**Background**

Installers of battery systems in vans, boats and work vehicles need one panel-mounted holder for six bolt-down DC strip fuses. Five circuits take their feed from one common supply. The sixth has its own supply and must stay separate. Today they mount single holders and link them with short cables, which takes panel space and adds joints.

**Goals**

- Pass 250 A in all, at up to 70 V DC, in any split between the ways.
- Let the user see every fuse while the terminals are covered against tools dropped from above.
- Open and close by hand with no more than 50 N. Cables stay connected.
- Change a fuse from the front with one common socket, without a terminal coming loose from the holder and without reaching behind the panel.
- Works cost of at most EUR 7, tooling included, at 20,000 holders a year.

**Constraints**

- Space on the panel: 200 x 100 mm, 60 mm high. Mass without fuses and cables: at most 0.65 kg.
- Panel: flat, possibly bare metal, with M5 fixings on 160 x 61 mm. The screws carry 10 mm washers.
- Fuses: 68.8 mm long, M8 holes 50.8 mm apart, blades up to 2 mm thick, body up to 20 mm wide and standing out below the blades. The two ends must be seated level within 1 mm.
- Cables: up to 50 mm2, arriving along the panel from both long sides. Lugs have M8 holes, palms up to 18 mm wide and 2.5 mm thick, and barrels up to 12.5 mm across.
- Terminals are tightened to 7 N m and must stay tight under vehicle vibration.
- At least 5 mm through air between live parts of different circuits, and from live parts to the panel and its screws.
- Surroundings from -20 to +50 °C, damp but not sprayed. Whatever holds live terminals must meet UL 94 V-0.

The designer's answer:

**What the brief loads**

Three loads shape the holder.

- Torque: 7 N m on an M8 thread gives about 7 / (0.2 x 0.008) = 4.4 kN of clamp. Roughly half the torque, 3.5 N m, tries to turn the stud.
- Current: the worst case is 250 A fed in at one end of the shared group and drawn at the other.
- Hand force: the cover must open without a tool, yet stay on in a vehicle.

**1. Six fuses side by side, lying flat**

Two groups of three, end to end, need 2 x 68.8 = 138 mm of depth against 100. Fuses standing on end need 68.8 mm of height against 60. So the fuses lie flat in one row, with a stud at each end and cables leaving by both long sides.

The pitch is 26.5 mm. An 18 mm palm and a 6 mm post between lugs take 24 mm, which leaves 2.5 mm of freedom. A 31 mm pitch with the same ends would make the holder 204 mm long, over the limit. At 26.5 it is 181.5 x 88 mm.

**2. Ordinary screws as studs, held from below**

Studs moulded into the base would mean loading twelve inserts for every shot, which the cost target does not favour. I use standard M8 x 25 hexagon screws, pushed up from below into hexagonal pockets. The pockets taper from 13.2 mm across flats at the mouth to 13 at the floor. The 3.5 N m spreads over six half-flats of 3.75 x 5.3 mm at a mean lever of 1.9 mm: 3500 / (6 x 19.9 x 1.9) = 15 MPa on average. Rising evenly from the middle of each flat, it peaks at about 23.5 MPa at the corners, which ABS can take for a moment: it yields at about 40.

A nut on the deck traps each screw, so the stud stays put when the top nut comes off.

**3. Keeping 4.4 kN out of the plastic**

If the head sat hard on the pocket floor, the clamp would squeeze 2 mm of plastic between head and lower nut. Over the nut's face of about 80 mm2 that is 55 MPa, more than ABS holds for long, and the joint would creep loose.

Each head therefore rests on three pips, 1.5 mm across and 0.3 high. Their 5.3 mm2 crushes at about 350 N. The stud then rises through the lower nut's thread play, up to 0.18 mm, and the two nuts lock against each other with fuse and lug between them. The floor keeps only the pips' force. The lower nut must be finger-tight, because a spanner would crush the pips too early.

**4. Two kinds of stack, one seat height**

- Shared studs: a 5 mm thin nut and the 3 mm bar put the fuse 8.0 mm above the deck.
- The other seven: a 6.5 mm nut and a 1.6 mm washer put it at 8.1 mm.

The ends of a shared way's fuse differ by 0.1 mm. About 14.6 mm of thread stands above the seat. Washer, spring washer and full nut use 9.7, which leaves 4.9 mm for a blade and palm of 4.5. Fuse and lug touch directly, so the steel studs carry little current. A spring washer under each top nut keeps a little pressure on if the joint settles.

**5. The shared bar**

The bar is tinned copper, 124 x 20 x 3 mm, with five 8.5 mm holes. Its 60 mm2 carries 250 A at 4.2 A/mm2. Beside a hole the section is 34.5 mm2, or 7.2 A/mm2, over a short length. From end stud to end stud the resistance is 0.0175 x 0.106 / 60 = 31 microhm, so the loss is about 2 W. Brass would lose between three and four times that. A 2 mm bar would also put the fuse seats 1.1 mm out of level.

The bar stops 8.5 mm short of an 18 mm lug on the sixth way.

**6. A cored base in cheap plastic**

A solid thermoset block would resist creep, but about 180 cm3 at 1.9 g/cm3 is 0.34 kg. With 0.38 kg of steel and copper it breaks the 0.65 kg limit before there is a cover. Since the pips relieve the floor, flame-retardant ABS will do for normal tightening, and it costs less than glass-filled grades.

- The base's slab is 14 mm high, with a 2.5 mm deck, a 2 mm skirt and 1 mm ribs. Live heads end 6.4 mm above the panel.
- A trough 4 mm deep gives the fuse bodies 12 mm below their seats.
- Five dividers, 1.5 mm thick, separate the ways. Each ends in a post that stops a rear lug from swinging into its neighbour.
- A sixth post stands between the front lugs of the fifth and sixth ways. Without it, tightening would swing the sixth way's lug to the bar and use up the whole 5 mm of clearance. Against the post, an 18 mm palm leans by about 8 degrees. From the bar's end it is 4.25 mm to the post's centre and 2.8 to its far side, less 0.15 for the lean: 6.9 mm. The fifth way's lug turns away from the post as it is tightened.
- Panel screws sit in counterbores on 3 mm floors. At 0.7 N m an M5 screw pulls about 700 N, or 15 MPa under its washer.

**7. A clear cover that snaps at its ends**

Screws would need a tool, and the cable windows take up the long sides. So each end wall has a sprung tongue, 14 mm wide and 3 thick, between slits 16 mm high. Its barb catches 1.5 mm under the deck. Pressed inward, the tongue has about 1.8 mm before it meets the back of its slot. Polycarbonate is clear and tolerates the bending; acrylic is too brittle for it.

The windows are 157 x 24 mm. Above a seat at 8.1 and a 2 mm blade that leaves 13.9 mm for a 12.5 mm barrel. Two L-shaped ribs at opposite corners of the base centre the cover with 0.2 mm of play.

**Making 20,000 a year**

- Base: injection moulded in a straight-pull tool. Every hole, pocket and latch relief lies along the pull, and the walls have draft of 0.5 to 1 degree.
- Cover: injection moulded in a polished straight-pull tool with a sprue on the roof. The flange is left out above each barb, so no slide is needed.
- Busbar: pierced and blanked in one stroke, tumbled, then tin plated. The narrowest web is 4.75 mm, about 1.6 thicknesses.
- Bought: 12 screws, 5 thin nuts, 19 full nuts, 19 flat washers and 12 spring washers, all plated.

**Putting it together**

1. Push the screws up through the base.
2. Run the thin nuts down the five shared studs and full nuts down the other seven, finger-tight.
3. Lay the bar on the thin nuts and a washer on each full nut.
4. On site, screw the base down. The bar's end overhangs the front left counterbore by 0.4 mm, so lift the bar to drop that washer in.
5. Sleeve each lug barrel that will reach out through a window. Fit fuses and lugs, then a flat washer, spring washer and top nut on every stud. Tighten to 7 N m.
6. Press the cover on until both barbs catch.

**Check against the brief**

| Target | Verdict |
|---|---|
| 200 x 100 x 60 mm | Met: 181.5 x 88 x 50.9 over the grip ribs |
| 0.65 kg | Met: 0.55 kg |
| Panel fixings 160 x 61, M5 | Met: 6.2 mm holes on those centres, in 10.1 mm counterbores for the 10 mm washers |
| Fuse pitch 50.8, level within 1 mm | Met: 0.1 mm |
| Lugs and blades | Met between posts: 20.5 mm for 18. Thread is 4.9 mm for 4.5 at nominal sizes, but a screw may be 0.42 short, so the stack's tolerances must be summed before the screw length is fixed |
| 5 mm clearance | Met in air: 6.4 to the panel, 2 across the deck plus 5 down the bore to a panel screw's 5 mm head, 6.9 from the bar to the sixth way's front lug when it leans on its post. Not shown between neighbouring palms: 8.5 when straight, but 5.7 beside a post that both lean on, and under 5 from about 12 mm beyond the studs. Thicker posts must cut the lean |
| 250 A, 70 V | Not shown: 4.2 A/mm2 doesn't give the bar's temperature, which must be worked out at 50 °C with the fuses' heat; temperature to be tested |
| 7 N m, vibration | To be tested |
| One socket, from the front | Met: 13 mm, unless a top nut seizes and turns its screw |
| Cover by hand, 50 N | To be tested; estimate 22 N to close, 16 N on each tongue to open |
| Fuses visible, cover against dropped tools | Met from above for the terminals; the side windows stay open, and lug barrels that reach out through them need sleeves |
| V-0 | Depends on the ABS grade, which must be rated V-0 down to the 1 mm ribs |
| -20 to +50 °C, damp | To be tested |
| EUR 7 | Not costed. Standard screws, ABS, tools without slides and a one-stroke bar serve it |

Trade-offs I accept:

- The pockets are open below, so the panel must be flat and clean.
- At each corner only about 2.2 mm of solid ABS parts a live head's pocket from the bore of a panel screw.
- The lower nuts need full thread to within 2.3 mm of the screw head. ISO 4017 lets it end up to about 4 mm away, so the screws must be checked for this.

To settle before release:

- A seized top nut could double the load on the pocket flats, to about 47 MPa at the corners. ABS would yield and the screw could turn, out of reach behind the panel. The base needs a stronger V-0 plastic or more flat to bear on.

- A fully loaded large fuse gives off about 20 W by estimate, so it must not run steadily at its full rating. The brief allows all 250 A through one way, which then needs a fuse rated above 250 A, sized from its maker's derating at 50 °C. Whether that fuse still protects a 50 mm2 cable, the largest the brief allows, must be checked. A heat run at that load must show whether the ABS base stands it or needs a more heat-resistant V-0 plastic, at a higher price.

design.py (build123d, millimetres) builds the pieces and their assembly, and ends with product, the parts list, where each made piece names the folder of its shop programs. Its other words: bodies: what moves as one, the first standing still; joints: a tree, each at 0 in the pose drawn; after: joints that move first; holds_by: the pair that keeps a setting, or hand, or load; stops: copies that meet at the end of a range; order: each copy with the way it comes from, and how far; show: about six seconds of the product at work; stands: false if it is held, hung or bolted down; mounted: what a wall, door or bench holds; comes_out: pulls right out; limbs: a latch, tab or flap that bends as part of its piece; yearly: how many are made in a year; spec: the ratings, loads, sizes and flows of such a product; tools: tool points with their payload.

FILE: design.py
"""Six-way holder for bolt-down strip fuses, 250 A, 70 V DC: five ways on a busbar and one on its own."""
from math import radians, tan

from build123d import *


LENGTH, WIDTH, HEIGHT = 181.5, 88, 50.9
CORNER_R = 2.5
DRAFT, RIB_DRAFT = 1, 0.5
PLAY = 0.2

# Terminals: strip holder 50.8, with M8 studs for M8 lugs
WAYS, SHARED_WAYS, WAY_PITCH, FUSE_PITCH = 6, 5, 26.5, 50.8
THREAD_D, THREAD_PITCH, HEX_AF, HEX_CHAMFER = 8, 1.25, 13, 0.8
STUD_L, HEAD_H, TIP_CHAMFER = 25, 5.3, 0.6
HEX_TURN = 30  # flats face the neighbouring ways
NUT_H, THIN_NUT_H = 6.5, 5  # DIN 934 and DIN 936, which bring a fuse's two seats level
WASHER_D, WASHER_BORE, WASHER_T = 16, 8.4, 1.6
SPRING_D, SPRING_BORE, SPRING_T, SPRING_GAP, SPRING_GAP_ANGLE = 13.1, 8.1, 1.6, 0.8, 20  # GB/T 859
BAR_L, BAR_W, BAR_T, BAR_HOLE, BAR_R = 124, 20, 3, 8.5, 1

# Base
BASE_H, EDGE_R = 14, 0.8
DECK_T, SKIRT_T, RIB_T, ROOT_R = 2.5, 2, 1, 0.6
POCKET_WALL, POCKET_DEPTH = 2.5, 12
PIPS, PIP_D, PIP_H, PIP_CIRCLE = 3, 1.5, 0.3, 10  # higher than the 0.18 of end play in an M8 thread
STUD_HOLE = 8.2
MOUNT_X, MOUNT_Y, MOUNT_HOLE, MOUNT_BORE = 160, 61, 6.2, 10
MOUNT_FLOOR, MOUNT_WALL, BORE_PLAY = 3, 1.8, 0.1
TROUGH_W, TROUGH_FLOOR_W = 37.5, 17.5
TROUGH_DEPTH = 4
DIVIDER_T, DIVIDER_H, DIVIDER_TOP_W, NOTCH_R = 1.5, 10, 23, 1.5
SADDLE_H, SADDLE_FROM, SADDLE_TO, SADDLE_RISE = 5, 17.5, 27, 3
BAR_RELIEF = 0.7  # between the dividers and the bar's edge
POST_Y, POST_D, POST_H = 34.5, 6, 14
POST_CORE_D, POST_CORE_DEPTH = 3, 14.5
PIN_D, PIN_H, PIN_TAPER, PIN_R = 4, 8, 4, 0.8
END_WALL_X, BUTTRESS_L = 78.5, 2.7
SLOT_W, SLOT_L = 5, 17
GUIDE_L, GUIDE_T, GUIDE_H, GUIDE_R = 6.5, 1.2, 5, 1.2
GUIDE_LEAD, BARB_ROOM = 0.5, 0.9

# Cover, from the face that stands on the base
COVER_L, COVER_W, COVER_H, COVER_T, COVER_R = 175, 82, 36, 1.8, 2.3
FLANGE_T, FLANGE_HOLE, FLANGE_HOLE_INSET = 2, 3.2, 2.6
MOUTH_LEAD, MOUTH_ANGLE = 1.1, 30
WINDOW_L, WINDOW_H, WINDOW_R = 157, 24, 5
PADS, PAD_D, PAD_H, PAD_PITCH = 3, 3.5, 0.3, 57
GUSSET_Y, GUSSET_T, GUSSET_TOP, GUSSET_FOOT, GUSSET_Z = 23, 1.2, 13.5, 3.5, 2
GRIP_RIBS, GRIP_PITCH, GRIP_L, GRIP_X, GRIP_ROOT, GRIP_FLANK = 8, 2, 20, 76, 1.8, 52
GRIP_H = HEIGHT - BASE_H - COVER_H
GATE_PAD_D, GATE_PAD_H, GATE_D = 6.5, 0.4, 3.5
TONGUE_W, SLIT_W = 14, 3
TONGUE_T, SLIT_H, BARB_PLAY = 3, 16, 0.3
BARB, BARB_LAND, BARB_RAMP, TONGUE_TIP = 1.7, 0.8, 5, 1
BARB_Z = -DECK_T - BARB_PLAY
TIP_Z = BARB_Z - BARB_LAND - BARB_RAMP
LATCH_SWING = 5.7  # degrees that a pressed tongue bends, clear of the deck, until it meets the back of its slot

WAY_X = [(i - (WAYS - 1) / 2) * WAY_PITCH for i in range(WAYS)]
STUDS = [(x, side * FUSE_PITCH / 2) for side in (-1, 1) for x in WAY_X]
BAR_STUDS, PLAIN_STUDS = STUDS[:SHARED_WAYS], STUDS[SHARED_WAYS:]
MOUNTS = [(i * MOUNT_X / 2, j * MOUNT_Y / 2) for i in (-1, 1) for j in (-1, 1)]
FRONT_POST = (WAY_X[SHARED_WAYS] - WAY_PITCH / 2, -POST_Y)  # keeps the sixth way's front lug off the bar
SLOT_X = COVER_L / 2 + PLAY - SLOT_W / 2


def lean(height, angle=DRAFT):
    """How far a drafted face moves over a height."""
    return height * tan(radians(angle))


def trough(length, top):
    """The room for the fuse bodies, with sloping sides."""
    with BuildPart() as room:
        with BuildSketch(Plane.YZ):
            Polygon((-TROUGH_W / 2, top), (-TROUGH_FLOOR_W / 2, top - TROUGH_DEPTH),
                    (TROUGH_FLOOR_W / 2, top - TROUGH_DEPTH), (TROUGH_W / 2, top), align=None)
        extrude(amount=length / 2, both=True)
        draft(room.faces().filter_by(Axis.X), Plane.XY.offset(top), -DRAFT)
    return room.part


def base_coring():
    # The hollow under the deck, round the trough and the four mounting bosses
    depth = BASE_H - DECK_T
    ceiling, belly = Plane.XY.offset(depth), trough(2 * END_WALL_X + DECK_T, depth)
    with BuildPart() as coring:
        with BuildSketch():
            RectangleRounded(LENGTH - 2 * SKIRT_T, WIDTH - 2 * SKIRT_T, EDGE_R)
        extrude(amount=depth, taper=RIB_DRAFT)
        with BuildSketch(), Locations(MOUNTS):
            Circle(MOUNT_BORE / 2 + MOUNT_WALL)
        extrude(amount=depth, taper=-RIB_DRAFT, mode=Mode.SUBTRACT)
        fillet(coring.edges().group_by(Axis.Z)[-1], ROOT_R)

        # The skirt is relieved and the corner stays square where the cover's barbs catch
        with BuildSketch():
            Rectangle(LENGTH - 2 * (SKIRT_T - BARB_ROOM), SLOT_L)
        extrude(amount=depth, taper=RIB_DRAFT)
        add(belly, mode=Mode.SUBTRACT)

        # Ribs across each way, along both rows and out to the mounting bosses
        with BuildSketch(), GridLocations(WAY_PITCH, 0, WAYS, 1):
            Rectangle(RIB_T, WIDTH)
        extrude(amount=BASE_H, taper=-RIB_DRAFT, mode=Mode.SUBTRACT)
        with BuildSketch():
            with GridLocations(0, FUSE_PITCH, 1, 2):
                Rectangle((WAYS - 1) * WAY_PITCH, RIB_T)
            with GridLocations(LENGTH, MOUNT_Y, 2, 2):
                Rectangle(LENGTH - MOUNT_X, RIB_T)
        extrude(amount=BASE_H, taper=-RIB_DRAFT, mode=Mode.SUBTRACT)

        # Hexagon pockets close in to the flats of the ISO 4017 M8 heads and stop them turning
        with BuildSketch(ceiling), Locations(STUDS):
            RegularPolygon(HEX_AF / 2 + POCKET_WALL, 6, major_radius=False, rotation=HEX_TURN)
        extrude(amount=-depth, taper=RIB_DRAFT, mode=Mode.SUBTRACT)
        with BuildSketch(), Locations(STUDS):
            RegularPolygon(HEX_AF / 2 + lean(POCKET_DEPTH, RIB_DRAFT), 6, major_radius=False, rotation=HEX_TURN)
        extrude(amount=POCKET_DEPTH, taper=RIB_DRAFT)

        # Each head rests on pips that crush at about 350 N as the top nut is tightened. The lower nut then bears
        # on its thread, so the 4.4 kN on fuse and lug pass from nut to nut and not through the floor
        with BuildSketch(Plane.XY.offset(POCKET_DEPTH)), Locations(STUDS), PolarLocations(PIP_CIRCLE / 2, PIPS):
            Circle(PIP_D / 2)
        extrude(amount=-PIP_H, mode=Mode.SUBTRACT)

        # The posts are hollow
        with BuildSketch(ceiling):
            with Locations((0, POST_Y)), GridLocations(WAY_PITCH, 0, WAYS - 1, 1):
                Circle(POST_CORE_D / 2)
            with Locations(FRONT_POST):
                Circle(POST_CORE_D / 2)
        extrude(amount=POST_CORE_DEPTH, taper=DRAFT)
    return coring.part


def barrier(crest):
    """A drafted wall across the trough, under a line of (y, height above the deck)."""
    with BuildPart() as wall:
        with BuildSketch(Plane.YZ):
            Polygon((-TROUGH_W / 2, 0), (-TROUGH_FLOOR_W / 2, -TROUGH_DEPTH), (TROUGH_FLOOR_W / 2, -TROUGH_DEPTH),
                    (TROUGH_W / 2, 0), *crest, align=None)
        extrude(amount=DIVIDER_T, both=True)
        with BuildSketch(Plane.XY.offset(-TROUGH_DEPTH)):
            Rectangle(DIVIDER_T, WIDTH)
        extrude(amount=TROUGH_DEPTH + DIVIDER_H, taper=RIB_DRAFT, mode=Mode.INTERSECT)
    return wall.part


def post():
    """A stepped post that stops a lug from swinging."""
    with BuildPart() as part:
        with BuildSketch():
            Circle(POST_D / 2)
        extrude(amount=POST_H, taper=DRAFT)
        with BuildSketch(Plane.XY.offset(POST_H)):
            Circle(PIN_D / 2)
        extrude(amount=PIN_H, taper=PIN_TAPER)
        fillet(part.edges().sort_by(Axis.Z)[-1], PIN_R)
    return part.part


def divider():
    """The wall between two ways and its stepped post."""
    wall = barrier([(POST_Y, 0), (POST_Y, DIVIDER_H), (SADDLE_TO + SADDLE_RISE, DIVIDER_H), (SADDLE_TO, SADDLE_H),
                    (SADDLE_FROM, SADDLE_H), (DIVIDER_TOP_W / 2, DIVIDER_H), (-DIVIDER_TOP_W / 2, DIVIDER_H),
                    ((BAR_W - FUSE_PITCH) / 2 + BAR_RELIEF, THIN_NUT_H - BAR_RELIEF)])
    rear_post = post()
    with BuildPart() as part:
        add(wall)
        with Locations((0, POST_Y)):
            add(rear_post)
        with BuildSketch(Plane.YZ), Locations((0, DIVIDER_H + NOTCH_R / 3)):
            Circle(NOTCH_R)
        extrude(amount=DIVIDER_T, both=True, mode=Mode.SUBTRACT)
    return part.part


def guide():
    """An L-shaped rib, its outer corner at the origin, rounded and chamfered to lead the cover on."""
    with BuildPart() as rib:
        with BuildSketch() as plan:
            Rectangle(GUIDE_L, GUIDE_T, align=Align.MAX)
            Rectangle(GUIDE_T, GUIDE_L, align=Align.MAX)
            fillet(plan.vertices().sort_by_distance((0, 0, 0))[0], GUIDE_R)
        extrude(amount=GUIDE_H, taper=DRAFT)
        chamfer(rib.edges().group_by(Axis.Z)[-1].sort_by_distance((0, 0, GUIDE_H))[0], GUIDE_LEAD)
    return rib.part


def make_base():
    deck = Plane.XY.offset(BASE_H)
    coring, fuse_room, between_ways, corner_rib = base_coring(), trough(2 * END_WALL_X, BASE_H), divider(), guide()
    front_post = post()
    end_y = TROUGH_W / 2 - lean(DIVIDER_H)
    end_wall = barrier([(end_y, DIVIDER_H), (-end_y, DIVIDER_H)])
    with BuildPart() as base:
        with BuildSketch():
            RectangleRounded(LENGTH, WIDTH, CORNER_R)
        extrude(amount=BASE_H, taper=RIB_DRAFT)
        fillet(base.edges().group_by(Axis.Z)[-1], EDGE_R)
        add(fuse_room, mode=Mode.SUBTRACT)

        # Dividers, the front post, and end walls with a buttress each
        with Locations(deck), GridLocations(WAY_PITCH, 0, WAYS - 1, 1):
            add(between_ways)
        with Locations(deck), Locations(FRONT_POST):
            add(front_post)
        with Locations(deck), PolarLocations(END_WALL_X, 2):
            add(end_wall)
        with BuildSketch(deck), PolarLocations(END_WALL_X + BUTTRESS_L / 2, 2):
            Rectangle(BUTTRESS_L, DIVIDER_T)
        extrude(amount=DIVIDER_H, taper=RIB_DRAFT)
        add(coring, mode=Mode.SUBTRACT)

        # Corner ribs that locate the cover
        with Locations(deck), PolarLocations(0, 2), Locations((COVER_L / 2 - COVER_T - PLAY, COVER_W / 2 - COVER_T - PLAY)):
            add(corner_rib)

        # Latch slots, stud holes and counterbored holes for M5 panel screws on ISO 7089 washers
        with BuildSketch(deck):
            with PolarLocations(SLOT_X, 2):
                Rectangle(SLOT_W, SLOT_L)
            with Locations(STUDS):
                Circle(STUD_HOLE / 2)
        extrude(amount=-DECK_T, mode=Mode.SUBTRACT)
        with BuildSketch(Plane.XY.offset(MOUNT_FLOOR)), Locations(MOUNTS):
            Circle((MOUNT_BORE + BORE_PLAY) / 2)
        extrude(amount=BASE_H + GUIDE_H, taper=-RIB_DRAFT, mode=Mode.SUBTRACT)
        with Locations(MOUNTS):
            Hole(MOUNT_HOLE / 2)
    return base.part


def cover_form(inset=0, foot=0):
    """The drafted, round-edged block of the cover's outside, or of a face inset from it."""
    less = 2 * (inset + lean(foot))
    with BuildPart() as form:
        with BuildSketch(Plane.XY.offset(foot)):
            Rectangle(COVER_L - less, COVER_W - less)
        extrude(amount=COVER_H - inset - foot, taper=DRAFT)
        fillet(form.edges() - form.edges().group_by(Axis.Z)[0], COVER_R - inset)
    return form.part


def window(rim=0, width=WIDTH):
    """The arch of both cable windows, or of the lip round them."""
    with BuildPart() as arch:
        with BuildSketch(Plane.XZ) as outline:
            Trapezoid(WINDOW_L + 2 * rim, WINDOW_H + rim, 90 - DRAFT, align=(Align.CENTER, Align.MIN))
            fillet(outline.vertices().group_by(Axis.Y)[-1], WINDOW_R + rim)
        extrude(amount=width / 2, both=True)
    return arch.part


def make_cover():
    outside, inside, lip, opening = cover_form(), cover_form(COVER_T), window(FLANGE_T), window()
    end, roof = COVER_L / 2, Plane.XY.offset(COVER_H)
    with BuildPart() as cover:
        # A flange that stands on the base and runs over each window as a lip
        Box(LENGTH, WIDTH, FLANGE_T, align=(Align.CENTER, Align.CENTER, Align.MIN))
        add(lip)
        with BuildSketch():
            RectangleRounded(LENGTH, WIDTH, CORNER_R)
        extrude(amount=COVER_H, taper=DRAFT, mode=Mode.INTERSECT)
        with GridLocations(LENGTH - 2 * FLANGE_HOLE_INSET, WIDTH - 2 * FLANGE_HOLE_INSET, 2, 2):
            Hole(FLANGE_HOLE / 2)
        Box(LENGTH, TONGUE_W + 2 * SLIT_W, 2 * FLANGE_T, mode=Mode.SUBTRACT)
        add(outside)
        add([inside, opening], mode=Mode.SUBTRACT)

        # The mouth is chamfered to find the corner ribs
        with BuildSketch():
            less = COVER_T - MOUTH_LEAD
            RectangleRounded(COVER_L - 2 * less, COVER_W - 2 * less, COVER_R - less)
        extrude(amount=FLANGE_T + PLAY, taper=MOUTH_ANGLE, mode=Mode.SUBTRACT)

        # Each end wall is thicker between its gussets, where it forms the tongue and its root
        with BuildSketch(Plane.XZ):
            under_roof = COVER_H - COVER_T
            Polygon((end - TONGUE_T, 0), (end, 0), (end - COVER_T, under_roof),
                    (end - TONGUE_T - lean(under_roof), under_roof), align=None)
            mirror(about=Plane.YZ)
        extrude(amount=GUSSET_Y, both=True)

        # Ejector pads under the lips
        with BuildSketch(Plane.XY.offset(WINDOW_H)), GridLocations(PAD_PITCH, COVER_W, PADS, 2):
            Circle(PAD_D / 2)
        extrude(amount=-PAD_H)

        # Gussets between the roof and the end walls
        with BuildPart(mode=Mode.PRIVATE) as gusset:
            for z, reach in ((GUSSET_Z, GUSSET_FOOT), (COVER_H - COVER_T, GUSSET_TOP)):
                with BuildSketch(Plane.XY.offset(z)), Locations((end - reach, 0)):
                    Rectangle(reach - COVER_T + PLAY, GUSSET_T + 2 * lean(z, RIB_DRAFT), align=(Align.MIN, Align.CENTER))
            loft(ruled=True)
        with GridLocations(0, 2 * GUSSET_Y, 1, 2), PolarLocations(0, 2):
            add(gusset.part)

        # Two slits free a tongue in each end wall
        with BuildSketch(Plane.YZ) as slits:
            with GridLocations(TONGUE_W + SLIT_W, 0, 2, 1):
                Trapezoid(SLIT_W, SLIT_H, 90 - DRAFT, align=(Align.CENTER, Align.MIN))
            fillet(slits.vertices().group_by(Axis.Y)[-1], SLIT_W / 3)
        extrude(amount=LENGTH / 2, both=True, mode=Mode.SUBTRACT)

        # Each tongue ends in a barb with a lead-in, which catches 1.5 under the deck. Tongue, end wall and roof
        # bend together at about 6 N/mm: the cover snaps on at 22 N, and a pinch of 16 N frees it
        with BuildPart(mode=Mode.PRIVATE) as barb:
            back = end - TONGUE_T + lean(DECK_T)
            tip = back + lean(-TIP_Z - DECK_T, LATCH_SWING)
            with BuildSketch(Plane.XZ):
                Polygon((end - TONGUE_T, 0), (back, -DECK_T), (tip, TIP_Z), (tip + TONGUE_TIP, TIP_Z),
                        (end + BARB, BARB_Z - BARB_LAND), (end + BARB, BARB_Z), (end - lean(BARB_Z), BARB_Z),
                        (end, 0), align=None)
            extrude(amount=TONGUE_W / 2, both=True)
            with BuildSketch():
                Rectangle(LENGTH, TONGUE_W)
            extrude(amount=TIP_Z, taper=DRAFT, mode=Mode.INTERSECT)
        with PolarLocations(0, 2):
            add(barb.part)

        # Grip ribs and the gate mark
        with BuildSketch(Plane.XZ), Locations((-GRIP_X, COVER_H), (GRIP_X, COVER_H)):
            with GridLocations(GRIP_PITCH, 0, GRIP_RIBS, 1):
                Trapezoid(GRIP_ROOT, GRIP_H, GRIP_FLANK, align=(Align.CENTER, Align.MIN))
        extrude(amount=GRIP_L / 2, both=True)
        for diameter, height in ((GATE_PAD_D, GATE_PAD_H), (GATE_D, GRIP_H)):
            with BuildSketch(roof):
                Circle(diameter / 2)
            extrude(amount=height, taper=DRAFT)
    return cover.part


def make_busbar():
    with BuildPart() as bar:
        with BuildSketch():
            RectangleRounded(BAR_L, BAR_W, BAR_R)
            with GridLocations(WAY_PITCH, 0, SHARED_WAYS, 1):
                Circle(BAR_HOLE / 2, mode=Mode.SUBTRACT)
        extrude(amount=BAR_T)
    return bar.part


def hexagon(height, bore=0):
    """An M8 nut or head, its corners chamfered on both faces."""
    flat, corner = HEX_AF / 2, HEX_AF * tan(radians(30))
    with BuildPart() as part:
        with BuildSketch(Plane.XZ):
            Polygon((bore / 2, 0), (flat, 0), (2 * corner - flat, 2 * HEX_CHAMFER),
                    (2 * corner - flat, height - 2 * HEX_CHAMFER), (flat, height), (bore / 2, height), align=None)
        revolve(axis=Axis.Z)
        with BuildSketch():
            RegularPolygon(corner, 6)
        extrude(amount=height, mode=Mode.INTERSECT)
    return part.part


def make_stud():
    head = hexagon(HEAD_H)
    with BuildPart() as stud:
        Cylinder(THREAD_D / 2, STUD_L, align=(Align.CENTER, Align.CENTER, Align.MAX))
        chamfer(stud.edges().sort_by(Axis.Z)[0], TIP_CHAMFER)
        add(head)
    return stud.part


def make_nut():
    return hexagon(NUT_H, THREAD_D)


def make_thin_nut():
    return hexagon(THIN_NUT_H, THREAD_D)


def make_washer():
    with BuildPart() as washer:
        with BuildSketch():
            Circle(WASHER_D / 2)
            Circle(WASHER_BORE / 2, mode=Mode.SUBTRACT)
        extrude(amount=WASHER_T)
    return washer.part


def make_spring_washer():
    """A split washer, pressed flat by its nut from a free height of twice its thickness."""
    with BuildPart() as washer:
        with BuildSketch():
            Circle(SPRING_D / 2)
            Circle(SPRING_BORE / 2, mode=Mode.SUBTRACT)
        extrude(amount=SPRING_T)
        with BuildSketch(Plane.XZ), Locations((0, SPRING_T / 2)):
            Rectangle(SPRING_GAP, 2 * SPRING_T, rotation=SPRING_GAP_ANGLE)
        extrude(amount=SPRING_D, mode=Mode.SUBTRACT)
    return washer.part


# Each stud's fuse seat: the top of the bar, or of the lower washer
BAR_Z = BASE_H + THIN_NUT_H
SEATS = [(x, y, BAR_Z + BAR_T) for x, y in BAR_STUDS] + [(x, y, BASE_H + NUT_H + WASHER_T) for x, y in PLAIN_STUDS]

if __name__ == "__main__":
    stud, nut, thin_nut = make_stud(), make_nut(), make_thin_nut()
    washer, spring_washer = make_washer(), make_spring_washer()
    assembly = Compound(children=[
        Location((0, 0, 0)) * make_base(),  # Base-1
        Location((0, 0, BASE_H)) * make_cover(),  # Cover-1
        Location((*BAR_STUDS[SHARED_WAYS // 2], BAR_Z)) * make_busbar(),  # Busbar-1
        *[Location((x, y, POCKET_DEPTH - PIP_H), (180, 0, HEX_TURN)) * stud for x, y in STUDS],  # Stud
        *[Location((x, y, BASE_H), HEX_TURN) * thin_nut for x, y in BAR_STUDS],  # Thin nut
        *[Location(seat) * washer for seat in SEATS],  # Washer
        *[Location((x, y, z + WASHER_T), HEX_TURN) * spring_washer for x, y, z in SEATS],  # Spring washer
        *[Location((x, y, z + WASHER_T + SPRING_T), HEX_TURN) * nut for x, y, z in SEATS],  # Nut
        *[Location((x, y, BASE_H), HEX_TURN) * nut for x, y in PLAIN_STUDS],  # Nut
        *[Location((x, y, BASE_H + NUT_H)) * washer for x, y in PLAIN_STUDS],  # Washer
    ])


def copies(name, count, after=0):
    return [f"{name}-{after + i + 1}" for i in range(count)]


def bought_nut(name, height, grams):
    thread = {"male": False, "d": THREAD_D, "pitch": THREAD_PITCH, "from": [0, 0, 0], "to": [0, 0, height]}
    return {"bought": name, "material": "steel", "finish": "zinc steel", "grams": grams, "threads": [thread]}


UP, DOWN = [0, 0, 1], [0, 0, -1]
COVER_LIFT, NUT_TURNS = 60, 10
TERMINALS = len(STUDS)
UNLATCHED = {"left latch": LATCH_SWING, "right latch": LATCH_SWING}

product = {
    "name": "Six-way bolt-down fuse holder",
    "yearly": 20000,
    "pieces": {
        "Base": {"folder": "base", "material": "ABS V0", "finish": "black plastic"},
        "Cover": {"folder": "cover", "material": "PC", "finish": "clear"},
        "Busbar": {"folder": "busbar", "material": "copper ETP", "finish": "tin"},
        "Stud": {"bought": "ISO4017 M8x25", "finish": "zinc steel"},
        "Nut": bought_nut("DIN 934 hexagon nut M8", NUT_H, 4.9),
        "Thin nut": bought_nut("DIN 936 thin nut M8", THIN_NUT_H, 3.8),
        "Washer": {"bought": "ISO7089 M8", "finish": "zinc steel"},
        "Spring washer": {"bought": "GB/T 859 spring washer M8, free height 3.2", "material": "spring steel", "finish": "zinc steel", "grams": 1},
    },
    "bodies": {"base": ["Base-1"], "cover": ["Cover-1"], **{f"nut {i}": [f"Nut-{i}"] for i in range(1, TERMINALS + 1)}},
    "limbs": [{"name": name, "of": "Cover-1", "range": [0, LATCH_SWING], "axis": [0, side, 0],
               "at": [side * (COVER_L - TONGUE_T) / 2, 0, BASE_H + SLIT_H],
               "box": [[side * COVER_L / 2 - SLOT_W, -(TONGUE_W + SLIT_W) / 2, TIP_Z - PLAY],
                       [side * COVER_L / 2 + SLOT_W, (TONGUE_W + SLIT_W) / 2, SLIT_H]]}
              for name, side in zip(UNLATCHED, (-1, 1))],
    # Shut, the cover is held by its two snap barbs; the hand holds it only once it is lifted
    "joints": [{"name": "lift", "type": "slide", "on": "base", "moves": "cover", "at": [0, 0, BASE_H], "axis": UP,
                "range": [0, COVER_LIFT], "comes_out": True, "after": UNLATCHED, "holds_by": "hand"},
               *[{"name": f"undo {i}", "type": "screw", "on": "base", "moves": f"nut {i}", "at": seat, "axis": UP,
                  "pitch": THREAD_PITCH, "range": [0, 360 * NUT_TURNS], "comes_out": True,
                  "after": {**UNLATCHED, "lift": COVER_LIFT}} for i, seat in enumerate(SEATS, 1)]],
    "stops": [{"joint": "lift", "at": 0, "between": ["Cover-1", "Base-1"]},
              *[{"joint": latch, "at": LATCH_SWING, "between": [latch, "Base-1"]} for latch in UNLATCHED],
              *[{"joint": f"undo {i}", "at": 0, "between": [f"Nut-{i}", f"Spring washer-{i}"]} for i in range(1, TERMINALS + 1)]],
    # Nuts are screwed on, the lower ones finger-tight and the top ones to 7 N m over the installer's fuses and lugs
    "order": [{"put": ["Base-1"]},
              {"put": copies("Stud", TERMINALS), "from": DOWN, "travel": 40},
              {"put": copies("Thin nut", SHARED_WAYS) + copies("Nut", len(PLAIN_STUDS), TERMINALS), "from": UP, "travel": 30},
              {"put": ["Busbar-1"] + copies("Washer", len(PLAIN_STUDS), TERMINALS), "from": UP, "travel": 30},
              *[{"put": copies(name, TERMINALS), "from": UP, "travel": 30} for name in ("Washer", "Spring washer", "Nut")],
              {"put": ["Cover-1"], "from": UP, "travel": 40}],
    "show": [{"move": UNLATCHED, "seconds": 0.5},
             {"move": {"lift": COVER_LIFT}, "seconds": 1.2},
             {"move": {f"undo {i}": 1080 for i in (WAYS, TERMINALS)}, "seconds": 1.4},
             {"move": {f"undo {i}": 0 for i in (WAYS, TERMINALS)}, "seconds": 1.4},
             {"move": {"lift": 0}, "seconds": 1.2},
             {"move": dict.fromkeys(UNLATCHED, 0), "seconds": 0.3}],
    "stands": False,
    "mounted": ["Base-1"],
    # The watts are the holder's own, without the installer's fuses
    "spec": {"size": [LENGTH, WIDTH, HEIGHT], "grams": 550, "volts": 70, "amps": 250, "hz": 0, "ka": 2, "watts_lost": 2,
             "loads": [{"joint": f"undo {WAYS}", "newton_metres": 7}, {"joint": "left latch", "newtons": 50}],
             # Both latches are pressed together, by hand; only the nuts need a tool
             "swap": {"pull": UP, "grip": "Cover-1", "release": "left latch", "live": False, "tools": True},
             "mates": [["Base-1", "strip holder 50.8"], ["Base-1", f"holes {MOUNT_X}x{MOUNT_Y}"],
                       *[[stud, "stud M8"] for stud in copies("Stud", TERMINALS)]]},
}
